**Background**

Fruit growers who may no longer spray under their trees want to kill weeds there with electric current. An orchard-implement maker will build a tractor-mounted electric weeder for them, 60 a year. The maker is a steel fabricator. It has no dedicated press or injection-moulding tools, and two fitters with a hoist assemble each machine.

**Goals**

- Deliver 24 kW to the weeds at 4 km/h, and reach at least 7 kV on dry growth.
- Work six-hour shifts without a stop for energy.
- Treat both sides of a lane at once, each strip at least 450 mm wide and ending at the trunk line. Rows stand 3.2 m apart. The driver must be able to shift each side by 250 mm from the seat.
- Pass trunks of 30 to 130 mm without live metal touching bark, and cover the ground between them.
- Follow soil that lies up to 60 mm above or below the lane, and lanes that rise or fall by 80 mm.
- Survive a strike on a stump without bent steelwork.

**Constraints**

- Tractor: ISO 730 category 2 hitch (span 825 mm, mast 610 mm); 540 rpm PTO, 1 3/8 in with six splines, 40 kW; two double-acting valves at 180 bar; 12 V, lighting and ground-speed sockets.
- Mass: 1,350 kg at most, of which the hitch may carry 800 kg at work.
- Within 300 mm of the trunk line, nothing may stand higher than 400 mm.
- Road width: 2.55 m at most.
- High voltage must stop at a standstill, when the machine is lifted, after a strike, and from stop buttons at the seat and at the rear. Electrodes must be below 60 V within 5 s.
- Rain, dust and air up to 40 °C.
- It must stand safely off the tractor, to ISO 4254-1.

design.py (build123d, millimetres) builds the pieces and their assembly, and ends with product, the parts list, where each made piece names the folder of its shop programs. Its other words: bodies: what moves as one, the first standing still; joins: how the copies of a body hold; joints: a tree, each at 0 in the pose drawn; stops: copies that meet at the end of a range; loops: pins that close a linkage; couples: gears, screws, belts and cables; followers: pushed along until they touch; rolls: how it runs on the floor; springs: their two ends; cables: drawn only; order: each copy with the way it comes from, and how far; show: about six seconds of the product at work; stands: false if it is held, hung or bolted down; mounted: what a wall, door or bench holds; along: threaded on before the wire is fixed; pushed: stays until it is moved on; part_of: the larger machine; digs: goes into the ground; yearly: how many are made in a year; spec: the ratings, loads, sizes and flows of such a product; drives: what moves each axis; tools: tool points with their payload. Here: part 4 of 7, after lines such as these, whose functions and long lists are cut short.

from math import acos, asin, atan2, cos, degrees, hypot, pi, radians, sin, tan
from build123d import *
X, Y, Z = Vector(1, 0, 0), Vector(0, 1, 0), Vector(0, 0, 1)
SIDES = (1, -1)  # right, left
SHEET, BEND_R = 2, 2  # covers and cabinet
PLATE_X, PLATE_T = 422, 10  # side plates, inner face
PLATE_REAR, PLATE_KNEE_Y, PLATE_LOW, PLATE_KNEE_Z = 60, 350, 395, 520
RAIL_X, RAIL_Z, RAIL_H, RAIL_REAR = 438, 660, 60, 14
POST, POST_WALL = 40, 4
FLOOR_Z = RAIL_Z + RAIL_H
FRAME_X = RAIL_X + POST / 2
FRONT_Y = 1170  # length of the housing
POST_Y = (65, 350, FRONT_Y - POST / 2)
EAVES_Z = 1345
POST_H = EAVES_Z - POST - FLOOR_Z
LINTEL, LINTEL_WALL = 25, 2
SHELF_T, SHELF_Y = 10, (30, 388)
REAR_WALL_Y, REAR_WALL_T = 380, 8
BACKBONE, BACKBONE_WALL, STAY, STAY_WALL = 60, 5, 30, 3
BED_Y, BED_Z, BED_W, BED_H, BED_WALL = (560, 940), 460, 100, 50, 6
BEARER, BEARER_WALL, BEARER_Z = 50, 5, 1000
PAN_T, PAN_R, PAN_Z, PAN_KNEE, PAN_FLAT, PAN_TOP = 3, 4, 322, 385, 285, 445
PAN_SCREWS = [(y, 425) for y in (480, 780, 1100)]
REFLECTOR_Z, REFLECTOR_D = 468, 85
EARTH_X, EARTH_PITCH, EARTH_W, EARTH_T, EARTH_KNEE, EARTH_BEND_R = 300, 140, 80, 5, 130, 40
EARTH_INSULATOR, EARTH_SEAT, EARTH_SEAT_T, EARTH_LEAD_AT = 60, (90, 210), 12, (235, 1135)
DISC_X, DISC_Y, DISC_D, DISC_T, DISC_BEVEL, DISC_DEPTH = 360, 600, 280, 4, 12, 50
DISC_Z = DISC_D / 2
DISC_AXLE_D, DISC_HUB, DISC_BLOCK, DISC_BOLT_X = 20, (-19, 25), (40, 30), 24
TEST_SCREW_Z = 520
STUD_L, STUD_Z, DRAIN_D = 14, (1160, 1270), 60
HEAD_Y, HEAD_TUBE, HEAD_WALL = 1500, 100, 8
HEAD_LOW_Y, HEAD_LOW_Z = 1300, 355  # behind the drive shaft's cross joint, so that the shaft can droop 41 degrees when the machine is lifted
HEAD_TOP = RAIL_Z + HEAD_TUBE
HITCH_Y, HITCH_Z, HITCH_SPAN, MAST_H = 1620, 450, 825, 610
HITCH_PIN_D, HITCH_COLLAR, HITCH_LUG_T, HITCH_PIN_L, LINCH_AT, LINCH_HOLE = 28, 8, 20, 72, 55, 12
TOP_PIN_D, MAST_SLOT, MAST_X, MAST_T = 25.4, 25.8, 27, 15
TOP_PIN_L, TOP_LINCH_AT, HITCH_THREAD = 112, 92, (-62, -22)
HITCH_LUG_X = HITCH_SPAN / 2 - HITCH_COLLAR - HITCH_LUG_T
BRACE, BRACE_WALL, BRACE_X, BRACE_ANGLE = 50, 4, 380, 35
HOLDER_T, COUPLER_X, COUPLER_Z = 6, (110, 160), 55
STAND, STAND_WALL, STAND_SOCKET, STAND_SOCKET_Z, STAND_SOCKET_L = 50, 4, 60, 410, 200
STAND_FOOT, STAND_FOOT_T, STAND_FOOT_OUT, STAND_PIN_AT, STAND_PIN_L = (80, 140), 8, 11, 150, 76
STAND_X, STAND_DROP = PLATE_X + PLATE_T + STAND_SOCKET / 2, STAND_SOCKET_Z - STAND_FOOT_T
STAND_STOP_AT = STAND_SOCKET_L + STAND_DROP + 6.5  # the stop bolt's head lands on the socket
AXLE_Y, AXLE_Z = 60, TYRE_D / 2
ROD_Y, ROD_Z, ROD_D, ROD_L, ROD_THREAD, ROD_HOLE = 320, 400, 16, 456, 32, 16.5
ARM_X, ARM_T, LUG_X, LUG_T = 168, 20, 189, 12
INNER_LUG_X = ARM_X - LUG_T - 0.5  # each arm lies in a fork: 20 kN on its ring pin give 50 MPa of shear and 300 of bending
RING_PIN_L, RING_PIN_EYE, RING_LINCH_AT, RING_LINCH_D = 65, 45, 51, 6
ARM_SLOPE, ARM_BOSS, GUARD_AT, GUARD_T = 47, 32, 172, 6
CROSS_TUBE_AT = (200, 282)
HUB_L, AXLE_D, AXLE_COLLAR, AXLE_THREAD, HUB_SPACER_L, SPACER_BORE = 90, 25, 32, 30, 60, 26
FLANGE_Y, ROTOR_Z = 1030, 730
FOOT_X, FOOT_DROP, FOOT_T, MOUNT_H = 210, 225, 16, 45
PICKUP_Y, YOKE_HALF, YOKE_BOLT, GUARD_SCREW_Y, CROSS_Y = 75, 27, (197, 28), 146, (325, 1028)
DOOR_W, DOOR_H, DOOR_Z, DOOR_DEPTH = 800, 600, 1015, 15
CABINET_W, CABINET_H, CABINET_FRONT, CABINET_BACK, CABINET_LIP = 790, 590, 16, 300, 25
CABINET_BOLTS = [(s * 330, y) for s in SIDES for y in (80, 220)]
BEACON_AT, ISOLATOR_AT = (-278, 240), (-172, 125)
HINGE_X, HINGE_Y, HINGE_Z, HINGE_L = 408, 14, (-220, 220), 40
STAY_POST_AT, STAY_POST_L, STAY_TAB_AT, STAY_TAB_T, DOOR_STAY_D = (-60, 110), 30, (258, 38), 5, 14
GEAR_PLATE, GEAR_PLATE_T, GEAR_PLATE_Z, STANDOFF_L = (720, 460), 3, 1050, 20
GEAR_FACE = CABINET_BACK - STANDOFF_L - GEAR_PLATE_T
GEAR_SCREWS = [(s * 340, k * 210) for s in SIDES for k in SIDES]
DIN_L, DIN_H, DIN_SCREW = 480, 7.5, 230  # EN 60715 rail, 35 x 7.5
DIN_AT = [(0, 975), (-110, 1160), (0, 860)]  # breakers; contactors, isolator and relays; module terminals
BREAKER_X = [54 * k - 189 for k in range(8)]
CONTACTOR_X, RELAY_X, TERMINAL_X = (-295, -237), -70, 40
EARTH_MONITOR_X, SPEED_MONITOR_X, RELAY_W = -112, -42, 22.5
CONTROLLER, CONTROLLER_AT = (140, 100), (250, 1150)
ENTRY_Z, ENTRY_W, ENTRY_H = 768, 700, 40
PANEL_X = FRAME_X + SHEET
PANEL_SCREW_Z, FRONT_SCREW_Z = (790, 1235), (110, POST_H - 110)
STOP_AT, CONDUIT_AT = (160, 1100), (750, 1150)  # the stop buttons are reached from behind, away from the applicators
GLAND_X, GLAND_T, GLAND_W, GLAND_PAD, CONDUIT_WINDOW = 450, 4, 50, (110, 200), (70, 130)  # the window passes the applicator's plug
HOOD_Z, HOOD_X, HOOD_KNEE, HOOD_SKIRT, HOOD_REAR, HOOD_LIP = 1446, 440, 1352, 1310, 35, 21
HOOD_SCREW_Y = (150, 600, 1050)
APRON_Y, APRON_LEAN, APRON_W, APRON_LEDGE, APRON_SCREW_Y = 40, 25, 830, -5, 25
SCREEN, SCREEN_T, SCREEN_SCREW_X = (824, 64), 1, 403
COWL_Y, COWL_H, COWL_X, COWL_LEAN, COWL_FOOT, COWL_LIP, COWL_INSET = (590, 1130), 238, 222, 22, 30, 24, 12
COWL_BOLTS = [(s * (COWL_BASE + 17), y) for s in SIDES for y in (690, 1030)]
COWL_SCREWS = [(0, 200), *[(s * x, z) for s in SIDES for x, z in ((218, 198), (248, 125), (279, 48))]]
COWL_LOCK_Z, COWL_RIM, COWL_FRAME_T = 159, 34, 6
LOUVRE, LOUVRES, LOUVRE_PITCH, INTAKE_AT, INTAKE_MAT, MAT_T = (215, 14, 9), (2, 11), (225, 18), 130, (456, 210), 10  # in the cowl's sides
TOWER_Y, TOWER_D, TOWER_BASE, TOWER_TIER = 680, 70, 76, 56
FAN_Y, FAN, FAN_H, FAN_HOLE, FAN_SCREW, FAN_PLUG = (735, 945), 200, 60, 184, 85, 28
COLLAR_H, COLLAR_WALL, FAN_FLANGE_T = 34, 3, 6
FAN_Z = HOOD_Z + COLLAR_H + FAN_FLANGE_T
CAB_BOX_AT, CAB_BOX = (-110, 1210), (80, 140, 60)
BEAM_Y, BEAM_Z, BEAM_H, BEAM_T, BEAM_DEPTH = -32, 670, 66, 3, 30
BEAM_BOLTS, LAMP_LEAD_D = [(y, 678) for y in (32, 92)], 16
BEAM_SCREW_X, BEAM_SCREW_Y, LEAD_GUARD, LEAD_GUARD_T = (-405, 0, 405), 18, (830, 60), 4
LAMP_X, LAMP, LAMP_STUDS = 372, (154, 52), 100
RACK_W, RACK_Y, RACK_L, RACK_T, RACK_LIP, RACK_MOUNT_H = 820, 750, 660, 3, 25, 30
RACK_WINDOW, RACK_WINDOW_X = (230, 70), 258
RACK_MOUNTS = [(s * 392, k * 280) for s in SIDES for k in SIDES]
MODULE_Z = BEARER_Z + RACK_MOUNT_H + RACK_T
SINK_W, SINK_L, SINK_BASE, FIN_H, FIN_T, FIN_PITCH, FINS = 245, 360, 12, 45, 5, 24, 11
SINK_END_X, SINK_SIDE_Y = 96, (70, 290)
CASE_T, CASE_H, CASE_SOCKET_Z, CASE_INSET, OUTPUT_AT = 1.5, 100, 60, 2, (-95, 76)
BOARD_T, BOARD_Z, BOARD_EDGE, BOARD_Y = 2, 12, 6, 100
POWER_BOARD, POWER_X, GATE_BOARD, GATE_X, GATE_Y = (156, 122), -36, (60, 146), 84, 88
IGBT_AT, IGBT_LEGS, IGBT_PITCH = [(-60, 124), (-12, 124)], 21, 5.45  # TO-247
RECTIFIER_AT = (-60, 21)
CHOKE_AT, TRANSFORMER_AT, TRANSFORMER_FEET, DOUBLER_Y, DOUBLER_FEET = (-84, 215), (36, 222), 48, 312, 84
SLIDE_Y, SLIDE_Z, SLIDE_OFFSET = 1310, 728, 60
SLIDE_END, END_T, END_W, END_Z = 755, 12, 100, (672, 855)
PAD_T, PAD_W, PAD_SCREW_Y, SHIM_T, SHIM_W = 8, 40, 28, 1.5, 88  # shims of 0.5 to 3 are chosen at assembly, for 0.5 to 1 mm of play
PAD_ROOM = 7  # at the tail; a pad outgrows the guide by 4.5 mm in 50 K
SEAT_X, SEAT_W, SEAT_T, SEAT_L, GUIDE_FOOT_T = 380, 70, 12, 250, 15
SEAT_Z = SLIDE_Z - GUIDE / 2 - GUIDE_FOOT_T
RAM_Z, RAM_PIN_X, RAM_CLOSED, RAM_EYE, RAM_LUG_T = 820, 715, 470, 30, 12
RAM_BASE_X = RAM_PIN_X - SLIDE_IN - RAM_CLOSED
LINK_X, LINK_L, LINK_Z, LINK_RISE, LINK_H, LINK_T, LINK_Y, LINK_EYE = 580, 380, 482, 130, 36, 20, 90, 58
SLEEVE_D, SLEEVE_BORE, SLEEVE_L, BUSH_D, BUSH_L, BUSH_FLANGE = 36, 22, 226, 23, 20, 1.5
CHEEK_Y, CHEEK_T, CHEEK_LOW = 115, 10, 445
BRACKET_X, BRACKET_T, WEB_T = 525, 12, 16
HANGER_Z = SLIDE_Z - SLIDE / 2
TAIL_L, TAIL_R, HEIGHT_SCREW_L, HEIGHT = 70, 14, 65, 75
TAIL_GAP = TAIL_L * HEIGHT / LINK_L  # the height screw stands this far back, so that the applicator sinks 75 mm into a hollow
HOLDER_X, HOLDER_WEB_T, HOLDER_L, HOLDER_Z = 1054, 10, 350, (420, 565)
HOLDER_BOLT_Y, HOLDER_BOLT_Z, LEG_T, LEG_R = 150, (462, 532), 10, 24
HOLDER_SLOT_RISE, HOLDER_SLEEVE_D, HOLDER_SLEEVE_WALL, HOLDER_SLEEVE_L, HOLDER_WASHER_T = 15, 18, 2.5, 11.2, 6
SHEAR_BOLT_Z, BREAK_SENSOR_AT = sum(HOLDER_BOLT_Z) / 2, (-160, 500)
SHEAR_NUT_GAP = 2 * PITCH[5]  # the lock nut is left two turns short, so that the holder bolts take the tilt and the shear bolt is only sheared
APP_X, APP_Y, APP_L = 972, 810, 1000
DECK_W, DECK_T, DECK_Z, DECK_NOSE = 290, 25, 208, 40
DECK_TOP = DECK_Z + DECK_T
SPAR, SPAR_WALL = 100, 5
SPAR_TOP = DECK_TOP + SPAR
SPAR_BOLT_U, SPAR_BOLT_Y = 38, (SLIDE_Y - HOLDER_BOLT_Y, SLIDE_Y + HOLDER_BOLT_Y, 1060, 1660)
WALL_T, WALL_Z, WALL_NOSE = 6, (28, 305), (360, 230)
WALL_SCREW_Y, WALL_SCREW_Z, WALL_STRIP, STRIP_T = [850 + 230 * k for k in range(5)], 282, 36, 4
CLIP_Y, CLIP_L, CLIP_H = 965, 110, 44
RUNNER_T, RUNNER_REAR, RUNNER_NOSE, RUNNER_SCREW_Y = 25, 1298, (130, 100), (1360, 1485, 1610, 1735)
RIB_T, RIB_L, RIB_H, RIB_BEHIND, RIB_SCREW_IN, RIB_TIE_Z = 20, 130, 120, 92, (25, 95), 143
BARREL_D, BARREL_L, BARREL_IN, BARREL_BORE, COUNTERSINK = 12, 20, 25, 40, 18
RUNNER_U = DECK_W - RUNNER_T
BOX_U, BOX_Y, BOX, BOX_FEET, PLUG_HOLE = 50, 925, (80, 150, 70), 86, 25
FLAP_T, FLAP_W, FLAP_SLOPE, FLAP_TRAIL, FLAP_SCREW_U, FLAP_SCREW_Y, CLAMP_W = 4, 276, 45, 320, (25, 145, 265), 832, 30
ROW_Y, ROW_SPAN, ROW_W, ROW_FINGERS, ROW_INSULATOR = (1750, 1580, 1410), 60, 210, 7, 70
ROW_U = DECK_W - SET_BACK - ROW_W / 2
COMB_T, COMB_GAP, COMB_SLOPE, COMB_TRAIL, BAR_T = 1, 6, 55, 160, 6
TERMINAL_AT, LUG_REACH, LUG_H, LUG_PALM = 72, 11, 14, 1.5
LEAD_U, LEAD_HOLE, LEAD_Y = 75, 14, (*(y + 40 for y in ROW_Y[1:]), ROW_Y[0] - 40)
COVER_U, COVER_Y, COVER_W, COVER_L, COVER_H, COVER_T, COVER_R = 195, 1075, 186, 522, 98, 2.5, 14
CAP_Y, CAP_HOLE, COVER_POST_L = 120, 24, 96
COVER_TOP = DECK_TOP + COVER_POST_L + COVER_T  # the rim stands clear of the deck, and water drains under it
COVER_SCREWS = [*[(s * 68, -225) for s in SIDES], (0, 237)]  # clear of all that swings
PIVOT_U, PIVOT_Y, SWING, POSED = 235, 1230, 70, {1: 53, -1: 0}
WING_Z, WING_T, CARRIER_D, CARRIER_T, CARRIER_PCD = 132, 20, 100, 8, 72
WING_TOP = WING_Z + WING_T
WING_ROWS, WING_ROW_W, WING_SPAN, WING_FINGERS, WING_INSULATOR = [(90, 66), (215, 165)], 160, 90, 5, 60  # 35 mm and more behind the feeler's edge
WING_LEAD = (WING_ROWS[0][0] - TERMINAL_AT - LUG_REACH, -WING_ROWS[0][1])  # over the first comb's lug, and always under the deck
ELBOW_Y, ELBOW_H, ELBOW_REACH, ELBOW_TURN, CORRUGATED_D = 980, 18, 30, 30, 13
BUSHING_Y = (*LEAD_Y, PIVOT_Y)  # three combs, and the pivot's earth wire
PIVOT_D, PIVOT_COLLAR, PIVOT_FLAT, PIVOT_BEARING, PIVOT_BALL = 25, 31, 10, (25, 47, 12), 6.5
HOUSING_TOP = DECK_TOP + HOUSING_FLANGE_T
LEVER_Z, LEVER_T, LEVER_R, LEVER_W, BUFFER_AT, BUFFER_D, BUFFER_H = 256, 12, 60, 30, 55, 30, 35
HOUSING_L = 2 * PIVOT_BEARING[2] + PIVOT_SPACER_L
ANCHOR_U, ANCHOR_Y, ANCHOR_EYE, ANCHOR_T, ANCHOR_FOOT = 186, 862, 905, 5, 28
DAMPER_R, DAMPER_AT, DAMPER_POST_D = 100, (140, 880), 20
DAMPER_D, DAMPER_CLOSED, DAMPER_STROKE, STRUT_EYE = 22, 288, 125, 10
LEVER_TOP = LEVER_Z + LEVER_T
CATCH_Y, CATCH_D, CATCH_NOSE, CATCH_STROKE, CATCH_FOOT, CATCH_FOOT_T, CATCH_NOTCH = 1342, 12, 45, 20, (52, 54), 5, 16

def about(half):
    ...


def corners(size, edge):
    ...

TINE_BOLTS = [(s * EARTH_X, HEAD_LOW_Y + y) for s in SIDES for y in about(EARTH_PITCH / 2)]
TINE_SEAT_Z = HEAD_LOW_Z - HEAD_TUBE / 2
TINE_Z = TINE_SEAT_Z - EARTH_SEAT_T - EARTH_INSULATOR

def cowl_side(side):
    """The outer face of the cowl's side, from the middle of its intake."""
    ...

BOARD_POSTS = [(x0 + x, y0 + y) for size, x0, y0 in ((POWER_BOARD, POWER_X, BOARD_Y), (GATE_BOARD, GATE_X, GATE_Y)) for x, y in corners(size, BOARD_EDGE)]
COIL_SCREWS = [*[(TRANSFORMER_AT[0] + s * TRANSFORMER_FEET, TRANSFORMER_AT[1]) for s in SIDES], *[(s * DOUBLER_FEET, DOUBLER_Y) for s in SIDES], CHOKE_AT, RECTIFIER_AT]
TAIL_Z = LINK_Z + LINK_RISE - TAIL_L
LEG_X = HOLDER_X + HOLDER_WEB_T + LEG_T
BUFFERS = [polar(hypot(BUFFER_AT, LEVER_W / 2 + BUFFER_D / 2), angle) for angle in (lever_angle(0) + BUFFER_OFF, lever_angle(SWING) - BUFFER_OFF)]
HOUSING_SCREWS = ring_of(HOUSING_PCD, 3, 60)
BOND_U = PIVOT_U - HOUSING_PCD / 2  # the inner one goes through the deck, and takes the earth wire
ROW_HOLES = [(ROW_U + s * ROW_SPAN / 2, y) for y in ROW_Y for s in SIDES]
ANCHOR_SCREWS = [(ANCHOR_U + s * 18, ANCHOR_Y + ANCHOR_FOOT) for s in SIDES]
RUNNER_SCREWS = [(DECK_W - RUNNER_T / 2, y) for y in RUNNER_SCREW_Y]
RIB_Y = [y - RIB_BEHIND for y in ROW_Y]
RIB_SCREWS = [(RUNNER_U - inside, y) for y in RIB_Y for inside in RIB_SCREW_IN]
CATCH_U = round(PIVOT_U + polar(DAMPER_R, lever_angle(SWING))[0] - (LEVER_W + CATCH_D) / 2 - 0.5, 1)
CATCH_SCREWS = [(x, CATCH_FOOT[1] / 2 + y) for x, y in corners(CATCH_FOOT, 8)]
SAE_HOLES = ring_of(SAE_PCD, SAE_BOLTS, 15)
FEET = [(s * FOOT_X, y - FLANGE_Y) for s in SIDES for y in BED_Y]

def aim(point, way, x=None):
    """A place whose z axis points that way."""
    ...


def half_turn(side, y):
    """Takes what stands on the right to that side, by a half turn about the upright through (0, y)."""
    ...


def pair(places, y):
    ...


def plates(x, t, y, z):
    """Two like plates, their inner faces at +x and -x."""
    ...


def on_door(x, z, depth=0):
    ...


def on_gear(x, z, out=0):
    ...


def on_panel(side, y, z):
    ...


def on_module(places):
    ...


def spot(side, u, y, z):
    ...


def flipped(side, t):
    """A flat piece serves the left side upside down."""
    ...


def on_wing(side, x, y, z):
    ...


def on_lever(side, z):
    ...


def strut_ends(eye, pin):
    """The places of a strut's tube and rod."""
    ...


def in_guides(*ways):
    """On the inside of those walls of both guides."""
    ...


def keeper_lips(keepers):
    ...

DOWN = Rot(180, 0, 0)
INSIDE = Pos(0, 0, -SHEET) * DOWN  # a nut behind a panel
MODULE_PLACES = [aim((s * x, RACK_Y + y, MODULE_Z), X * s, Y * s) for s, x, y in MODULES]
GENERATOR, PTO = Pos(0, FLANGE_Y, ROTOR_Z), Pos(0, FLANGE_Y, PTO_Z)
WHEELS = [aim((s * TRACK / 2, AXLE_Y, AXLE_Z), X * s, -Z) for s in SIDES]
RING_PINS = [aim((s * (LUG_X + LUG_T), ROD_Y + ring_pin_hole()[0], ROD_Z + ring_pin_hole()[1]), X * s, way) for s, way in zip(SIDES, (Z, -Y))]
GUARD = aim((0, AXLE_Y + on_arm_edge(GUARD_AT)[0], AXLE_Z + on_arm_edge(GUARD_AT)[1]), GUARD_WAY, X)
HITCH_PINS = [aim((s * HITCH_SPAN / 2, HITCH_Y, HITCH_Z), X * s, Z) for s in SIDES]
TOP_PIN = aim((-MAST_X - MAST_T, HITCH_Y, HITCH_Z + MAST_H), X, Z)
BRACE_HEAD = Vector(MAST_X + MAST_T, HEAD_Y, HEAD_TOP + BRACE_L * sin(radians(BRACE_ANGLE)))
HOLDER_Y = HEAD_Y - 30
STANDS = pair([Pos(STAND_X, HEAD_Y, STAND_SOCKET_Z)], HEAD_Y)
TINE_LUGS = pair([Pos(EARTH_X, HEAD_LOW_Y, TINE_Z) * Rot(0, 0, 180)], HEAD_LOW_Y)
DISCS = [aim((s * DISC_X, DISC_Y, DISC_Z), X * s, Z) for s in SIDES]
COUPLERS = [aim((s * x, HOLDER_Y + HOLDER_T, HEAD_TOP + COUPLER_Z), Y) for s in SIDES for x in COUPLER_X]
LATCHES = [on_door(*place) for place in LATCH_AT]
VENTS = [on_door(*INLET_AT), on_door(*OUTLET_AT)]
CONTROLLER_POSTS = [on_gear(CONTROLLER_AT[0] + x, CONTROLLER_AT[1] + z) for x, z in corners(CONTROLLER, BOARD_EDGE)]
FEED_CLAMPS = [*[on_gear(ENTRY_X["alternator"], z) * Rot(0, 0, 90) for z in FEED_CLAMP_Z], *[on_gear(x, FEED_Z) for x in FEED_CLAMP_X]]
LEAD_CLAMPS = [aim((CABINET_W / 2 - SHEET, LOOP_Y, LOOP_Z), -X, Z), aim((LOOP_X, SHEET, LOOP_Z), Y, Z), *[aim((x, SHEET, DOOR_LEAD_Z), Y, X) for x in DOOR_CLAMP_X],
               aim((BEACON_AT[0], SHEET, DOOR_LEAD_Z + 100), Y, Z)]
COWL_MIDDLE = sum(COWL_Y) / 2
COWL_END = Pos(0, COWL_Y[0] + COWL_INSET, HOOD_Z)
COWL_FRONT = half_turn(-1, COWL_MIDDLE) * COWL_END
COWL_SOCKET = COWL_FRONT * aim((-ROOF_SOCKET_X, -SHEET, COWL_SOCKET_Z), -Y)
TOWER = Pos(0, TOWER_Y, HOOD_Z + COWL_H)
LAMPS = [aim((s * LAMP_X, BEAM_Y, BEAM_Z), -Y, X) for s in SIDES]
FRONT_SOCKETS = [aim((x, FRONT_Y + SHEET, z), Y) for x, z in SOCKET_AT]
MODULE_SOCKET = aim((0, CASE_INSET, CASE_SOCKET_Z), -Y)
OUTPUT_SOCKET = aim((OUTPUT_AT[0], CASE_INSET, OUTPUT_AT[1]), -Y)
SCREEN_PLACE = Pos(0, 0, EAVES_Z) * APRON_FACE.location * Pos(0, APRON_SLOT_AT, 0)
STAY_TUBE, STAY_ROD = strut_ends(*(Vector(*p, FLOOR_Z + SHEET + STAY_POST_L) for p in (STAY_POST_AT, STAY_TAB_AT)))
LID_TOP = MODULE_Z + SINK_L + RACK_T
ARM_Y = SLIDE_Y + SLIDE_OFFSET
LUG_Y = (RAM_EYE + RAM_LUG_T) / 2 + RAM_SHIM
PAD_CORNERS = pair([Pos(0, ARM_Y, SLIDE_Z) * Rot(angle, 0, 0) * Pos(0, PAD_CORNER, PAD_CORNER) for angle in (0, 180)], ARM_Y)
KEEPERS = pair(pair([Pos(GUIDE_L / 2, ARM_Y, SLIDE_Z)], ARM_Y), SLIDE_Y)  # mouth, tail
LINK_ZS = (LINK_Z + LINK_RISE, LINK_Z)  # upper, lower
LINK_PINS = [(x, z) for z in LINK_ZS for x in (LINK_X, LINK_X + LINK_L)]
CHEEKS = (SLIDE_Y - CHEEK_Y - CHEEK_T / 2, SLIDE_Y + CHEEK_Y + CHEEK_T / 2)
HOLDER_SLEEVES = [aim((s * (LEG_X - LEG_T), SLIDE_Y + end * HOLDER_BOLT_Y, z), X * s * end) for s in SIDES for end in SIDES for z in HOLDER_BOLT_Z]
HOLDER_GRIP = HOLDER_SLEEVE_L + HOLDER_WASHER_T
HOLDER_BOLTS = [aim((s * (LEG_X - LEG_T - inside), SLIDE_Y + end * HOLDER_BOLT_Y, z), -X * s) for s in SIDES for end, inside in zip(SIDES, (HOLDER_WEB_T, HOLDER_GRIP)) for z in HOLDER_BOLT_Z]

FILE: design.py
ROW_Z, WING_ROW_Z = DECK_Z - ROW_INSULATOR, WING_Z - WING_INSULATOR
DAMPERS = [strut_ends(spot(s, *DAMPER_AT, LEVER_TOP), (on_lever(s, LEVER_TOP) * Pos(DAMPER_R, 0, 0)).position) for s in SIDES]
LINK_ENDS = [aim((s * x, SLIDE_Y + k * (CHEEK_Y + CHEEK_T), z), Y * k) for s in SIDES for x, z in LINK_PINS for k in SIDES]
COMBS = {s: [*[Pos(spot(s, ROW_U, y, ROW_Z)) for y in ROW_Y], *[on_wing(s, a, -b, WING_ROW_Z) for a, b in WING_ROWS]] for s in SIDES}
LUGGED = [(0, -1), (1, -1), (2, -1), (3, -1), (4, -1), (3, 1)]  # each comb's inner end, and the outer end of the swing section's first, for the jumper
TERMINALS = [COMBS[s][k] * Rot(0, 0, 90 - 90 * s * end) * Pos(TERMINAL_AT, 0, 0) for s in SIDES for k, end in LUGGED]
RUNNER_BOLTS = [Pos(spot(s, u, y, DECK_TOP)) for s in SIDES for u, y in RUNNER_SCREWS]
RIB_BOLTS = [aim(spot(s, u, y, DECK_TOP), Z, Y) for s in SIDES for u, y in RIB_SCREWS]
RIB_TIES = [aim(spot(s, DECK_W, y, RIB_TIE_Z), X * s, Y) for s in SIDES for y in RIB_Y]
CATCHES = [Pos(spot(s, CATCH_U, CATCH_Y, DECK_TOP)) for s in SIDES]
DECK_ELBOWS = [aim(spot(s, LEAD_U, ELBOW_Y, DECK_Z), -Z, X * s) for s in SIDES]
WING_ELBOWS = [on_wing(s, *WING_LEAD, WING_TOP) * Rot(0, 0, s * ELBOW_TURN - 90) for s in SIDES]
BOND_LUGS = [aim(spot(s, BOND_U, PIVOT_Y, DECK_Z), -Z, -X * s) for s in SIDES]
POST_X = RAIL_X - POST / 2
STUDS = {  # name: the piece that it is welded to, and its place
    "bed": ("Bed-2", aim((300, BED_Y[1], BED_Z), Z)),
    "middle post": ("Post-4", aim((-POST_X, POST_Y[1], ENTRY_Z), X)),
    **{f"{hand} post {k}": (f"Front post-{n}", aim((s * POST_X, POST_Y[2], z), -X * s)) for n, s, hand in ((1, 1, "right"), (2, -1, "left")) for k, z in enumerate(STUD_Z)},
    **{f"{hand} panel": (f"{hand.title()} panel-1", aim((s * FRAME_X, 1060, STUD_Z[0]), -X * s)) for s, hand in ((1, "right"), (-1, "left"))},
    "rack post": ("Post-4", aim((-POST_X, POST_Y[1], MODULE_Z + 50), X)),
    "rack": ("Rack tray-1", aim((-396, RACK_Y - RACK_L / 2 + 18, MODULE_Z), Z)),
    "hood": ("Hood-1", aim((378, 1120, HOOD_Z - SHEET), -Z)),
    "front wall": ("Front wall-1", aim((-328, FRONT_Y, STUD_Z[1]), -Y)),
    "cabinet": ("Cabinet shell-1", aim((SHEET - CABINET_W / 2, 220, ENTRY_Z), X)),
    "terminals": ("Cabinet shell-1", aim((SHEET - CABINET_W / 2, 250, DIN_AT[2][1]), X)),
    "hinge side": ("Cabinet shell-1", aim((CABINET_W / 2 - SHEET, 45, 1130), -X)),
    "door": ("Door-1", aim((350, SHEET, 1060), Y)),
}

places = {
    "Side plate": plates(PLATE_X, PLATE_T, PLATE_REAR, RAIL_Z),
    "Rear wall": [Pos(0, REAR_WALL_Y, REFLECTOR_Z)],
    "Backbone": [Pos(0, REAR_WALL_Y + REAR_WALL_T + BACKBONE / 2, PLATE_LOW + BACKBONE / 2 + 10)],
    "Lug stay": pair([Pos(LUG_X + LUG_T, REAR_WALL_Y - STAY / 2, PLATE_LOW + STAY / 2 + 4)], REAR_WALL_Y - STAY / 2),
    "Bed": [Pos(0, y, BED_Z) * DOWN for y in BED_Y],
    "Rail": [Pos(s * RAIL_X, 0, RAIL_Z + RAIL_H / 2) for s in SIDES],
    "Post": [half_turn(s, y) * Pos(RAIL_X, y, FLOOR_Z) for s in SIDES for y in POST_Y[:2]],
    "Front post": [Pos(s * RAIL_X, POST_Y[2], FLOOR_Z) * flipped(s, POST_H) for s in SIDES],

    "Eaves rail": [Pos(s * RAIL_X, 0, EAVES_Z - POST / 2) for s in SIDES],
    "Lintel": [Pos(0, POST_Y[0], EAVES_Z - LINTEL / 2 - 2)],
    "Shelf": [Pos(0, SHELF_Y[0], FLOOR_Z)],
    "Bearer": pair([Pos(RAIL_X - POST / 2, RACK_Y, BEARER_Z) * Rot(0, 180, 0)], RACK_Y),
    "Gland post": pair([Pos(GLAND_X, *CONDUIT_AT)], CONDUIT_AT[0]),
    "Guide seat": pair([Pos(SEAT_X, SLIDE_Y, SEAT_Z)], SLIDE_Y),
    "Lower head tube": [Pos(0, HEAD_LOW_Y, HEAD_LOW_Z)],
    "Upper head tube": [Pos(0, HEAD_Y, RAIL_Z + HEAD_TUBE / 2)],
    "Hitch lug": plates(HITCH_LUG_X, HITCH_LUG_T, HITCH_Y, HITCH_Z),
    "Mast plate": plates(MAST_X, MAST_T, HITCH_Y, HITCH_Z + MAST_H),
    "Brace": pair([aim(BRACE_HEAD, -Y, (cos(radians(BRACE_ANGLE)), 0, -sin(radians(BRACE_ANGLE))))], HEAD_Y),
    "Hose holder": [Pos(s * sum(COUPLER_X) / 2, HOLDER_Y, HEAD_TOP) for s in SIDES],
    "Leg socket": STANDS,
    "Carriage lug": plates(LUG_X, LUG_T, ROD_Y, ROD_Z) + plates(INNER_LUG_X, LUG_T, ROD_Y, ROD_Z),
    "Tine seat": [Pos(s * EARTH_X, HEAD_LOW_Y, TINE_SEAT_Z) for s in SIDES],
    "Earth stud": [place for _, place in STUDS.values()],
    "Post rivet nut": [aim((s * FRAME_X, y, z), -X * s) for s in SIDES for y in POST_Y for z in PANEL_SCREW_Z],
    "Front rivet nut": [aim((s * RAIL_X, FRONT_Y, FLOOR_Z + z), -Y) for s in SIDES for z in FRONT_SCREW_Z],
    "Eaves rivet nut": [aim((s * FRAME_X, y, EAVES_Z - POST / 2), -X * s) for s in SIDES for y in HOOD_SCREW_Y],
    "Rail rivet nut": [aim((s * FRAME_X, y, z), -X * s) for s in SIDES for y, z in BEAM_BOLTS],
    "Apron rivet nut": [aim((s * RAIL_X, APRON_SCREW_Y, EAVES_Z), -Z) for s in SIDES],
    "Wall grommet": [aim((LAMP_X, REAR_WALL_Y, BEAM_Z), Y)],
    "Hitch pin": HITCH_PINS,
    "Hitch nut": [p * Pos(0, 0, -HITCH_COLLAR - HITCH_LUG_T) * DOWN for p in HITCH_PINS],
    "Top pin": [TOP_PIN],
    "Linch pin": [p * aim((0, 0, LINCH_AT), X, Z) for p in HITCH_PINS],
    "Top linch pin": [TOP_PIN * aim((0, 0, TOP_LINCH_AT), X, Z)],
    "Coupler": COUPLERS,
    "Coupler nut": [p * Pos(0, 0, -HOLDER_T) * DOWN for p in COUPLERS],
    "Parking leg": STANDS,
    "Leg foot": STANDS,
    "Leg stop bolt": [aim((s * STAND_X, HEAD_Y + STAND / 2, STAND_SOCKET_Z + STAND_STOP_AT), Y, X) for s in SIDES],
    "Leg stop nut": [aim((s * STAND_X, HEAD_Y - STAND / 2, STAND_SOCKET_Z + STAND_STOP_AT), -Y, X) for s in SIDES],
    "Leg pin": [aim((s * STAND_X, HEAD_Y + STAND_SOCKET / 2, STAND_SOCKET_Z + STAND_PIN_AT), Y, Z) for s in SIDES],
    "Belly pan": [Pos(0, PLATE_KNEE_Y, PAN_Z)],
    "Pan screw": [aim((s * (PLATE_X + PLATE_T + PAN_T), y, z), X * s) for s in SIDES for y, z in PAN_SCREWS],
    "Earthing tine": [Pos(s * EARTH_X, HEAD_LOW_Y, TINE_Z) for s in SIDES],
    "Tine bolt": [aim((x, y, TINE_Z - EARTH_T), -Z) for x, y in TINE_BOLTS],
    "Tine insulator": [Pos(x, y, TINE_Z) for x, y in TINE_BOLTS],
    "Insulator bolt": [Pos(x, y, TINE_SEAT_Z) for x, y in TINE_BOLTS],
    "Pan grommet": [aim((s * EARTH_LEAD_AT[0], EARTH_LEAD_AT[1], PAN_Z + PAN_T), -Z) for s in SIDES],
    "Tine lug": TINE_LUGS,
    "Tine lug screw": [p * Pos(0, 0, LUG_PALM) for p in TINE_LUGS],
    "Tine nut": [p * Pos(0, 0, -EARTH_T) * DOWN for p in TINE_LUGS],
    "Disc axle": DISCS,
    "Earthing disc": DISCS,
    "Disc bolt": [Pos(s * EARTH_X + x, DISC_Y, DISC_Z + DISC_BLOCK[1] / 2 + EARTH_T) for s in SIDES for x in about(DISC_BOLT_X)],
    "Reflector": [aim((0, REAR_WALL_Y, REFLECTOR_Z), -Y)],
    "Reflector screw": [aim((0, REAR_WALL_Y - 8, REFLECTOR_Z), -Y)],
    "Earth test screw": [aim((0, REAR_WALL_Y, TEST_SCREW_Z), -Y, X)],
    # wheel carriage
    "Wheel arm": plates(ARM_X, ARM_T, AXLE_Y, AXLE_Z),
    "Carriage tube": [Pos(0, *CROSS_TUBE_AT) * Rot(ARM_SLOPE, 0, 0)],
    "Carriage plate": [GUARD],
    "Carriage bolt": [GUARD * Pos(s * (ARM_X + ARM_T / 2), 0, GUARD_T) for s in SIDES],
    "Cross rod": [aim((0, ROD_Y, ROD_Z), X)],
    "Rod nut": [aim((s * (LUG_X + LUG_T), ROD_Y, ROD_Z), X * s) for s in SIDES],
    "Ring pin": RING_PINS,
    "Ring linch pin": [p * aim((0, 0, -RING_LINCH_AT), X, -Z) for p in RING_PINS],
    "Stub axle": [aim((s * (ARM_X + ARM_T), AXLE_Y, AXLE_Z), X * s) for s in SIDES],
    "Axle washer": [aim((s * ARM_X, AXLE_Y, AXLE_Z), -X * s) for s in SIDES],
    "Axle nut": [aim((s * (ARM_X - 4), AXLE_Y, AXLE_Z), -X * s) for s in SIDES],
    "Rim": WHEELS,
    "Tyre": WHEELS,
    "Wheel bearing inner": [w * Pos(0, 0, z) for w in WHEELS for z in (-HUB_L / 2, HUB_L / 2 - 15)],
    "Hub spacer": [w * Pos(0, 0, -HUB_SPACER_L / 2) for w in WHEELS],
    "Wheel washer": [w * Pos(0, 0, HUB_L / 2) for w in WHEELS],
    "Wheel nut": [w * Pos(0, 0, HUB_L / 2 + 3) for w in WHEELS],
    # generator set
    "Generator mount": [Pos(x, FLANGE_Y + y, BED_Z) for x, y in FEET],
    "Generator mount nut": [aim((x, FLANGE_Y + y, BED_Z - BED_WALL), -Z) for x, y in FEET],
    "Generator bolt": [GENERATOR * Pos(x, y, FOOT_T - FOOT_DROP) for x, y in FEET],
    "Alternator frame": [GENERATOR],
    "Alternator stator": [GENERATOR],
    "Alternator winding": [GENERATOR * Pos(0, -190, 0), GENERATOR * Pos(0, -410, 0) * DOWN],
    "Alternator rotor": [GENERATOR],
    "Alternator bearing": [GENERATOR * aim((0, y, 0), Y) for y in (-570, -34)],
    "Gearbox case": [GENERATOR],
    "Input wheel": [PTO],
    "Pinion": [GENERATOR],
    "Gearbox bearing": [p * aim((0, y, 0), Y) for p in (GENERATOR, PTO) for y in (26, 104)],
    "Gearbox seal": [GENERATOR * aim((0, 6, 0), Y), PTO * aim((0, 148, 0), Y)],
    "Flange bolt": [GENERATOR * aim((x, -16, z), -Y) for x, z in SAE_HOLES],
    "Speed pickup": [PTO * aim((176, PICKUP_Y, 0), X)],
    "Drive shaft": [PTO],
    "Shaft guard": [PTO],
    "Guard bowl": [PTO],
    "Yoke bolt": [PTO * aim((YOKE_HALF, *YOKE_BOLT), X)],
    "Guard plug": [PTO * aim((88, *YOKE_BOLT), X)],
    "Guard screw": [PTO * aim((s * 59, GUARD_SCREW_Y, 0), X * s) for s in SIDES],
    # cabinet
    "Cabinet shell": [Pos(0, CABINET_BACK, DOOR_Z)],
    "Cabinet floor": [Pos(0, CABINET_FRONT, FLOOR_Z)],
    "Cabinet roof": [Pos(0, CABINET_FRONT, FLOOR_Z + CABINET_H) * Rot(0, 180, 0)],
    "Cabinet bolt": [Pos(x, y, FLOOR_Z + SHEET) for x, y in CABINET_BOLTS],
    "Hinge pin": [Pos(HINGE_X, HINGE_Y, DOOR_Z + z) for z in HINGE_Z],
    "Cable entry": [Pos(0, CABINET_BACK, ENTRY_Z)],
    "Gear standoff": [aim((x, CABINET_BACK, GEAR_PLATE_Z + z), -Y) for x, z in GEAR_SCREWS],
    "Gear plate": [Pos(0, GEAR_FACE, GEAR_PLATE_Z)],
    "Gear plate screw": [on_gear(x, GEAR_PLATE_Z + z) for x, z in GEAR_SCREWS],
    "DIN rail": [on_gear(x, z, DIN_H) for x, z in DIN_AT],
    "Rail screw": [on_gear(x + s * DIN_SCREW, z, 1) for x, z in DIN_AT for s in SIDES],
    "Rail nut": [on_gear(x + s * DIN_SCREW, z, -GEAR_PLATE_T) * DOWN for x, z in DIN_AT for s in SIDES],
    "Cable clamp": FEED_CLAMPS,
    "Clamp nut": [p * Pos(0, 0, -GEAR_PLATE_T) * DOWN for p in FEED_CLAMPS],
    "Busbar": [on_gear(0, DIN_AT[0][1] + 42.5, DIN_H)],
    "Breaker": [on_gear(x, DIN_AT[0][1], DIN_H) for x in BREAKER_X],
    "Contactor": [on_gear(x, DIN_AT[1][1], DIN_H) for x in CONTACTOR_X],
    "Isolator switch": [on_gear(ISOLATOR_AT[0], DIN_AT[1][1], DIN_H)],
    "Isolator shaft": [on_gear(ISOLATOR_AT[0], DOOR_Z + ISOLATOR_AT[1], DIN_H)],
    "Safety relay": [on_gear(RELAY_X, DIN_AT[1][1], DIN_H)],
    "Earth monitor": [on_gear(EARTH_MONITOR_X, DIN_AT[1][1], DIN_H)],
    "Speed monitor": [on_gear(SPEED_MONITOR_X, DIN_AT[1][1], DIN_H)],
    "Terminal row": [on_gear(TERMINAL_X, DIN_AT[1][1], DIN_H)],
    "Module terminals": [on_gear(*DIN_AT[2], DIN_H)],
    "Controller spacer": CONTROLLER_POSTS,
    "Controller board": [on_gear(*CONTROLLER_AT, BOARD_Z)],
    "Controller screw": [p * Pos(0, 0, BOARD_Z + BOARD_T) for p in CONTROLLER_POSTS],
    "Door": [Pos(0, 0, DOOR_Z)],
    "Stay tab": [Pos(STAY_ROD.position) * Pos(0, 0, STRUT_EYE / 2 + 0.4)],
    "Stay post": [Pos(*STAY_POST_AT, FLOOR_Z + SHEET)],
    "Stay tube": [STAY_TUBE],
    "Stay rod": [STAY_ROD],
    "Stay post screw": [STAY_TUBE * Pos(0, 0, -STRUT_EYE / 2)],
    "Stay tab screw": [STAY_ROD * Pos(0, 0, STRUT_EYE / 2 - 0.1)],
    "Door gasket": [Pos(0, SHEET, DOOR_Z)],
    "Clamp stud": LEAD_CLAMPS,
    "Lead clamp": LEAD_CLAMPS,
    "Vent": VENTS,
    "Vent fan": [VENTS[0] * Pos(0, 0, -12) * DOWN],
    "Latch housing": LATCHES,
    "Latch screw": [p * Pos(0, 0, -22) * DOWN for p in LATCHES],
    "Door lamp": [on_door(*BEACON_AT)],
    "Door nut": [p * INSIDE for p in (*LATCHES, on_door(*BEACON_AT), on_door(*ISOLATOR_AT))],
    "Isolator plate": [on_door(*ISOLATOR_AT)],
    # rack and modules
    "Rack tray": [Pos(0, RACK_Y, MODULE_Z)],
    "Rack lid": [Pos(0, RACK_Y, MODULE_Z + SINK_L) * Rot(0, 180, 0)],
    "Plenum seal": [Pos(0, RACK_Y, LID_TOP)],
    "Edge guard": [Pos(s * RACK_WINDOW_X, RACK_Y, MODULE_Z) for s in SIDES],
    "Rack mount": [Pos(x, RACK_Y + y, BEARER_Z) for x, y in RACK_MOUNTS],
    "Rack screw": [Pos(x, RACK_Y + y, MODULE_Z) for x, y in RACK_MOUNTS],
    "Rack nut": [aim((x, RACK_Y + y, BEARER_Z - BEARER_WALL), -Z) for x, y in RACK_MOUNTS],
    "Heat sink": MODULE_PLACES,
    "Module foot screw": on_module([aim((s * SINK_END_X, -RACK_T, -SINK_BASE / 2), -Y) for s in SIDES]),
    "Module head screw": on_module([aim((s * SINK_END_X, SINK_L + RACK_T, -SINK_BASE / 2), Y) for s in SIDES]),
    "IGBT": on_module([Pos(x, y, 0) for x, y in IGBT_AT]),
    "IGBT screw": on_module([Pos(x, y, 5) for x, y in IGBT_AT]),
    "Board spacer": on_module([Pos(x, y, 0) for x, y in BOARD_POSTS]),
    "Power board": on_module([Pos(POWER_X, BOARD_Y, BOARD_Z)]),
    "Gate board": on_module([Pos(GATE_X, GATE_Y, BOARD_Z)]),
    "Board screw": on_module([Pos(x, y, BOARD_Z + BOARD_T) for x, y in BOARD_POSTS]),
    "Rectifier": on_module([Pos(*RECTIFIER_AT, 0) * Rot(0, 0, -90)]),
    "Rectifier screw": on_module([Pos(*RECTIFIER_AT, 10)]),
    "Choke": on_module([Pos(*CHOKE_AT, 0)]),
    "Choke screw": on_module([Pos(*CHOKE_AT, 34)]),
    "Transformer core": on_module([Pos(*TRANSFORMER_AT, 0)]),
    "Doubler": on_module([Pos(0, DOUBLER_Y, 0)]),
    "Coil screw": on_module([Pos(x, y, 4) for x, y in COIL_SCREWS[:4]]),
    "Module case": on_module([Pos(0, SINK_L / 2, 0)]),
    "Case foot": on_module([Pos(0, CASE_INSET, 0)]),
    "Case head": on_module([Pos(0, SINK_L - CASE_INSET - CASE_T, 0)]),
    "Case seal": on_module([Pos(0, SINK_L / 2, 0)]),
    "Fin duct": on_module([Pos(0, SINK_L / 2, 0)]),
    "Module socket": on_module([MODULE_SOCKET]),
    "Output socket": on_module([OUTPUT_SOCKET]),
    "Module nut": on_module([socket * Pos(0, 0, -CASE_T) * DOWN for socket in (MODULE_SOCKET, OUTPUT_SOCKET)]),
    "Case screw": on_module([aim((s * (SINK_W / 2 + 2 * CASE_T), y, -SINK_BASE / 2), X * s) for s in SIDES for y in SINK_SIDE_Y]),
    # covers
    "Right panel": [Pos(PANEL_X, 0, FLOOR_Z)],
    "Left panel": [Pos(-PANEL_X, 0, FLOOR_Z)],
    "Panel screw": [on_panel(s, y, z) for s in SIDES for y in POST_Y for z in PANEL_SCREW_Z],
    "Stop button": [on_panel(s, *STOP_AT) for s in SIDES],
    "Stop nut": [on_panel(s, *STOP_AT) * INSIDE for s in SIDES],
    "Conduit elbow": [aim((s * GLAND_X, *CONDUIT_AT), X * s, Y * s) for s in SIDES],
    "Apron": [Pos(0, 0, EAVES_Z)],
    "Apron screw": [Pos(s * RAIL_X, APRON_SCREW_Y, EAVES_Z + SHEET) for s in SIDES],
    "Apron screen": [SCREEN_PLACE],
    "Screen screw": [SCREEN_PLACE * Pos(s * SCREEN_SCREW_X, 0, 0) for s in SIDES],
    "Screen nut": [SCREEN_PLACE * Pos(s * SCREEN_SCREW_X, 0, -SCREEN_T) * INSIDE for s in SIDES],
    "Front wall": [Pos(0, FRONT_Y, FLOOR_Z)],
    "Front screw": [aim((s * RAIL_X, FRONT_Y + SHEET, FLOOR_Z + z), Y) for s in SIDES for z in FRONT_SCREW_Z],
    "Harness socket": FRONT_SOCKETS,
    "Socket nut": [p * INSIDE for p in FRONT_SOCKETS],
    "Cab box": [aim((CAB_BOX_AT[0], FRONT_Y + SHEET, CAB_BOX_AT[1]), Y, -X)],
    "Hood": [Pos(0, 0, HOOD_Z)],
    "Hood screw": [on_panel(s, y, EAVES_Z - POST / 2) for s in SIDES for y in HOOD_SCREW_Y],
    "Fan collar": [Pos(0, y, HOOD_Z) for y in FAN_Y],
    "Fan flange": [Pos(0, y, HOOD_Z + COLLAR_H) for y in FAN_Y],
    "Roof fan": [Pos(0, y, FAN_Z) for y in FAN_Y],
    "Fan screw": [Pos(x, y + k, FAN_Z + FAN_H) for y in FAN_Y for x, k in corners((2 * FAN_SCREW,) * 2, 0)],
    "Cowl": [Pos(0, COWL_Y[0], HOOD_Z)],
    "Cowl frame": pair([COWL_END], COWL_MIDDLE),
    "Cowl end": [COWL_END],
    "Cowl front": [COWL_FRONT],
    "Cowl socket": [COWL_SOCKET],
    "Cowl socket nut": [COWL_SOCKET * INSIDE],
    "Side filter": [Pos(0, COWL_Y[0], HOOD_Z) * cowl_side(s).location for s in SIDES],
    "End filter": [COWL_END * Pos(0, COWL_FRAME_T + MAT_T / 2, 0) * Rot(0, 0, angle) for angle in (0, 180)],
    "Cowl screw": pair([COWL_END * aim((x, -SHEET, z), -Y) for x, z in COWL_SCREWS], COWL_MIDDLE),
    "Cowl rivet nut": pair([COWL_END * aim((0, 0, COWL_LOCK_Z), Y)], COWL_MIDDLE),
    "Cowl centre screw": pair([COWL_END * aim((0, -SHEET, COWL_LOCK_Z), -Y)], COWL_MIDDLE),
    "Cowl bolt": [Pos(x, y, HOOD_Z + SHEET) for x, y in COWL_BOLTS],
    "Cowl nut": [aim((x, y, HOOD_Z), -Z) for x, y in COWL_BOLTS],
    "Tower base": [TOWER],
    "Tower nut": [TOWER * INSIDE],
    **{f"{colour} tier": [TOWER * Pos(0, 0, TOWER_BASE + k * TOWER_TIER)] for k, colour in enumerate(("Yellow", "Green", "Red"))},
    "Rear beam": [Pos(0, BEAM_Y, BEAM_Z)],
    "Beam bolt": [on_panel(s, y, z) * Pos(0, 0, BEAM_T - SHEET) for s in SIDES for y, z in BEAM_BOLTS],
    "Lead guard": [Pos(0, BEAM_Y + BEAM_SCREW_Y, BEAM_Z - BEAM_H / 2 + BEAM_T)],
    "Lead guard screw": [aim((x, BEAM_Y + BEAM_SCREW_Y, BEAM_Z - BEAM_H / 2), -Z) for x in BEAM_SCREW_X],
    "Tail lamp": LAMPS,
    "Lamp nut": [p * Pos(s * LAMP_STUDS / 2, 0, -BEAM_T) * DOWN for p in LAMPS for s in SIDES],
    # side slides
    "Guide": pair([Pos(0, ARM_Y, SLIDE_Z)], SLIDE_Y),
    "Guide foot": pair([Pos(SEAT_X, SLIDE_Y, SEAT_Z)], SLIDE_Y),
    "Guide bolt": [aim((s * SEAT_X, SLIDE_Y + k * SLIDE_OFFSET, SEAT_Z - SEAT_T), -Z) for s in SIDES for k in SIDES],
    "Slide pad": pair([Pos(PAD_ROOM / 2, 0, 0) * p for p in PAD_CORNERS], SLIDE_Y),
    "Pad shim": in_guides(Z, -Z),
    "Side shim": in_guides(Y, -Y),
    "Pad keeper": KEEPERS,
    "Keeper screw": keeper_lips(KEEPERS),
    "Pad screw": [p * Pos(0, y, 0) for p in keeper_lips(KEEPERS[::2]) for y in about(PAD_SCREW_Y)],
    "Base lug": pair([Pos(RAM_BASE_X, ARM_Y + s * LUG_Y, RAM_Z) for s in SIDES], SLIDE_Y),
    "Rod lug": pair([Pos(RAM_PIN_X, ARM_Y + s * LUG_Y, RAM_Z) for s in SIDES], SLIDE_Y),
    "Cylinder barrel": pair([Pos(RAM_BASE_X, ARM_Y, RAM_Z)], SLIDE_Y),
    "Cylinder rod": pair([Pos(RAM_PIN_X, ARM_Y, RAM_Z)], SLIDE_Y),
    "Cylinder shim": pair([aim((x, ARM_Y + k * RAM_EYE / 2, RAM_Z), Y * k) for x in (RAM_BASE_X, RAM_PIN_X) for k in SIDES], SLIDE_Y),
    "Cylinder bolt": pair([aim((x, ARM_Y - LUG_Y - RAM_LUG_T / 2, RAM_Z), -Y) for x in (RAM_BASE_X, RAM_PIN_X)], SLIDE_Y),
    "Cylinder nut": pair([aim((x, ARM_Y + LUG_Y + RAM_LUG_T / 2, RAM_Z), Y) for x in (RAM_BASE_X, RAM_PIN_X)], SLIDE_Y),
    "Slide arm": pair([Pos(SLIDE_END - END_T, ARM_Y, SLIDE_Z)], SLIDE_Y),
    "Hanger": pair([Pos(BRACKET_X, SLIDE_Y, HANGER_Z)], SLIDE_Y),
    "Bracket cheek": pair([Pos(LINK_X, y, LINK_Z) for y in CHEEKS], SLIDE_Y),
    "Bracket web": pair([Pos(BRACKET_X, SLIDE_Y, TAIL_Z)], SLIDE_Y),
    "Height screw": pair([aim((LINK_X - TAIL_R - TAIL_GAP - HEIGHT_SCREW_L, SLIDE_Y, TAIL_Z), -X)], SLIDE_Y),
    "Height nut": pair([aim((BRACKET_X, SLIDE_Y, TAIL_Z), -X)], SLIDE_Y),
    "Link bar": pair([Pos(LINK_X, SLIDE_Y + s * LINK_Y, z) for z in LINK_ZS for s in SIDES], SLIDE_Y),
    "Link sleeve": pair([Pos(x, SLIDE_Y, z) for x, z in LINK_PINS], SLIDE_Y),
    "Link tail": pair([Pos(LINK_X, SLIDE_Y, LINK_ZS[0])], SLIDE_Y),
    "Link bush": [aim((s * x, SLIDE_Y + k * SLEEVE_L / 2, z), Y * k) for s in SIDES for x, z in LINK_PINS for k in SIDES],
    "Link pin": [aim((s * x, SLIDE_Y, z), -Y) for s in SIDES for x, z in LINK_PINS],
    "Link washer": LINK_ENDS,
    "Link nut": [p * Pos(0, 0, 3) for p in LINK_ENDS],
    "Holder cheek": pair([Pos(LINK_X + LINK_L, y, LINK_Z) for y in CHEEKS], SLIDE_Y),
    "Holder web": plates(HOLDER_X, HOLDER_WEB_T, SLIDE_Y, HOLDER_Z[0]),
    "Right holder leg": [Pos(LEG_X, SLIDE_Y, SPAR_TOP)],
    "Left holder leg": [Pos(-LEG_X, SLIDE_Y, SPAR_TOP)],
    "Holder sleeve": HOLDER_SLEEVES,
    "Holder washer": [p * Pos(0, 0, HOLDER_SLEEVE_L) for p in HOLDER_SLEEVES],
    "Holder bolt": HOLDER_BOLTS,
    "Holder nut": [p * Pos(0, 0, -LEG_T - HOLDER_GRIP) * DOWN for p in HOLDER_BOLTS],
    "Shear bolt": [aim((s * HOLDER_X, SLIDE_Y, SHEAR_BOLT_Z), -X * s) for s in SIDES],
    "Shear nut": [aim((s * (LEG_X + SHEAR_NUT_GAP), SLIDE_Y, SHEAR_BOLT_Z), X * s) for s in SIDES],
    "Break sensor": [aim((s * LEG_X, SLIDE_Y + BREAK_SENSOR_AT[0], BREAK_SENSOR_AT[1]), X * s) for s in SIDES],
    # applicators
    "Deck": [Pos(spot(s, 0, APP_Y, DECK_Z)) * flipped(s, DECK_T) for s in SIDES],
    "Right spar": [Pos(spot(1, SPAR / 2, APP_Y, DECK_TOP + SPAR / 2))],
    "Left spar": [Pos(spot(-1, SPAR / 2, APP_Y, DECK_TOP + SPAR / 2))],
    "Spar plug": [aim(spot(s, SPAR / 2, APP_Y + APP_L / 2 + k * (APP_L / 2 - 3), DECK_TOP + SPAR / 2), Y * k, X) for s in SIDES for k in SIDES],
    "Spar sleeve": [Pos(spot(s, SPAR_BOLT_U, y, DECK_TOP + SPAR_WALL)) for s in SIDES for y in SPAR_BOLT_Y],
    "Rivet nut": [aim(spot(s, 0, y, WALL_SCREW_Z), X * s) for s in SIDES for y in WALL_SCREW_Y],
    "Lead bushing": [Pos(spot(s, LEAD_U, y, DECK_Z)) for s in SIDES for y in BUSHING_Y],
    "Deck elbow": DECK_ELBOWS,
    "Spar grommet": [aim(spot(s, BOX_U, BOX_Y, SPAR_TOP), -Z) for s in SIDES],
    "Spar bolt": [Pos(spot(s, SPAR_BOLT_U, y, SPAR_TOP)) for s in SIDES for y in SPAR_BOLT_Y[2:]],
    "Holder leg bolt": [Pos(spot(s, SPAR_BOLT_U, y, SPAR_TOP + LEG_T)) for s in SIDES for y in SPAR_BOLT_Y[:2]],
    "Spar washer": [aim(spot(s, SPAR_BOLT_U, y, DECK_Z), -Z) for s in SIDES for y in SPAR_BOLT_Y],
    "Spar nut": [aim(spot(s, SPAR_BOLT_U, y, DECK_Z - 2.5), -Z) for s in SIDES for y in SPAR_BOLT_Y],
    "Nut cap": [aim(spot(s, SPAR_BOLT_U, y, DECK_Z), -Z) for s in SIDES for y in SPAR_BOLT_Y],
    "Side wall": [Pos(spot(s, -WALL_T / 2, APP_Y, WALL_SCREW_Z)) for s in SIDES],
    "Wall strip": [aim(spot(s, -WALL_T, APP_Y + APP_L / 2, WALL_SCREW_Z), -X * s, Y) for s in SIDES],

    "Wall clip": pair([Pos(spot(1, -WALL_T - STRIP_T, CLIP_Y, WALL_SCREW_Z))], CLIP_Y),
    "Wall screw": [aim(spot(s, -WALL_T - STRIP_T, y, WALL_SCREW_Z), -X * s) for s in SIDES for y in WALL_SCREW_Y],
    "Runner": [Pos(spot(s, DECK_W - RUNNER_T / 2, RUNNER_REAR, DECK_Z)) for s in SIDES],
    "Runner screw": RUNNER_BOLTS,
    "Runner nut": [p * Pos(0, 0, -DECK_T - BARREL_IN) for p in RUNNER_BOLTS],
    "Runner rib": [aim(spot(s, RUNNER_U, y, DECK_Z), Z, X * s) for s in SIDES for y in RIB_Y],
    "Rib screw": RIB_BOLTS,
    "Rib nut": [p * Pos(0, 0, -DECK_T - BARREL_IN) for p in RIB_BOLTS],
    "Tie screw": RIB_TIES,
    "Tie nut": [p * Pos(0, 0, -RUNNER_T - BARREL_IN) for p in RIB_TIES],
    "Plug rivet nut": [aim(spot(s, BOX_U, BOX_Y + k * BOX_FEET, SPAR_TOP), -Z) for s in SIDES for k in SIDES],
    "Plug base": [Pos(spot(s, BOX_U, BOX_Y, SPAR_TOP)) for s in SIDES],
    "Plug screw": [Pos(spot(s, BOX_U, BOX_Y + k * BOX_FEET, SPAR_TOP + 6)) for s in SIDES for k in SIDES],
    "Flap": [Pos(spot(s, DECK_W / 2, FLAP_SCREW_Y, DECK_Z)) for s in SIDES],
    "Flap strip": [Pos(spot(s, DECK_W / 2, FLAP_SCREW_Y, DECK_Z - FLAP_T - STRIP_T)) for s in SIDES],
    "Flap screw": [aim(spot(s, u, FLAP_SCREW_Y, DECK_Z - FLAP_T - STRIP_T), -Z) for s in SIDES for u in FLAP_SCREW_U],
    "Row insulator": [Pos(spot(s, u, y, ROW_Z)) for s in SIDES for u, y in ROW_HOLES],
    "Deck screw": [Pos(spot(s, u, y, DECK_TOP)) for s in SIDES for u, y in ROW_HOLES],
    "Row comb": [Pos(spot(s, ROW_U, y, ROW_Z)) for s in SIDES for y in ROW_Y],
    "Row bar": [Pos(spot(s, ROW_U, y, ROW_Z - COMB_T - BAR_T)) for s in SIDES for y in ROW_Y],
    "Row screw": [aim(spot(s, u, y, ROW_Z - COMB_T - BAR_T), -Z) for s in SIDES for u, y in ROW_HOLES],
    "Cable lug": TERMINALS,
    "Lug screw": [p * Pos(0, 0, LUG_PALM) for p in TERMINALS],
    "Cover post": [Pos(spot(s, COVER_U + u, COVER_Y + y, DECK_TOP)) for s in SIDES for u, y in COVER_SCREWS],
    "Applicator cover": [Pos(spot(s, COVER_U, COVER_Y, COVER_TOP - COVER_H)) for s in SIDES],
    "Cover screw": [Pos(spot(s, COVER_U + u, COVER_Y + y, COVER_TOP + 0.1)) for s in SIDES for u, y in COVER_SCREWS],  # a formed cover is thickest on top
    "Cover cap": [Pos(spot(s, COVER_U, COVER_Y + CAP_Y, COVER_TOP)) for s in SIDES],
    "Catch housing": CATCHES,
    "Catch bolt": CATCHES,
    "Catch screw": [p * Pos(x, y, CATCH_FOOT_T) for p in CATCHES for x, y in CATCH_SCREWS],
    # swing sections
    "Pivot housing": pair([Pos(APP_X + PIVOT_U, PIVOT_Y, DECK_TOP)], PIVOT_Y),
    "Housing screw": [Pos(spot(s, PIVOT_U + u, PIVOT_Y + y, HOUSING_TOP)) for s in SIDES for u, y in HOUSING_SCREWS[::2]],
    "Bond screw": [Pos(spot(s, BOND_U, PIVOT_Y, HOUSING_TOP)) for s in SIDES],
    "Bond lug": BOND_LUGS,
    "Bond nut": [p * Pos(0, 0, LUG_PALM) * Rot(0, 0, 30) for p in BOND_LUGS],
    "Pivot bearing inner": [on_lever(s, HOUSING_TOP - down) for s in SIDES for down in (HOUSING_L, PIVOT_BEARING[2])],
    "Pivot shaft": [on_lever(s, WING_TOP + CARRIER_T) for s in SIDES],
    "Pivot spacer": [on_lever(s, HOUSING_TOP - down) for s in SIDES for down in (HOUSING_L - PIVOT_BEARING[2], 0)],
    "Spring lever": [on_lever(s, LEVER_Z) for s in SIDES],
    "Pivot washer": [on_lever(s, LEVER_TOP) for s in SIDES],
    "Pivot nut": [on_lever(s, LEVER_TOP + 6) for s in SIDES],
    "Spring post": [on_lever(s, LEVER_TOP) * Pos(LEVER_R, 0, 0) for s in SIDES],
    "Buffer": [Pos(spot(s, PIVOT_U + u, PIVOT_Y + y, DECK_TOP)) for s in SIDES for u, y in BUFFERS],
    "Buffer washer": [aim(spot(s, PIVOT_U + u, PIVOT_Y + y, DECK_Z), -Z) for s in SIDES for u, y in BUFFERS],
    "Buffer nut": [aim(spot(s, PIVOT_U + u, PIVOT_Y + y, DECK_Z - 3), -Z) for s in SIDES for u, y in BUFFERS],
    "Damper post": [Pos(spot(s, *DAMPER_AT, DECK_TOP)) for s in SIDES],
    "Damper post screw": [aim(spot(s, *DAMPER_AT, DECK_Z), -Z) for s in SIDES],
    "Damper tube": [tube for tube, _ in DAMPERS],
    "Damper rod": [rod for _, rod in DAMPERS],
    "Damper screw": [end * Pos(0, 0, -STRUT_EYE / 2) for ends in DAMPERS for end in ends],
    "Anchor bracket": [Pos(spot(s, ANCHOR_U, ANCHOR_Y, DECK_TOP)) for s in SIDES],
    "Anchor screw": [Pos(spot(s, u, y, DECK_TOP + ANCHOR_T)) for s in SIDES for u, y in ANCHOR_SCREWS],
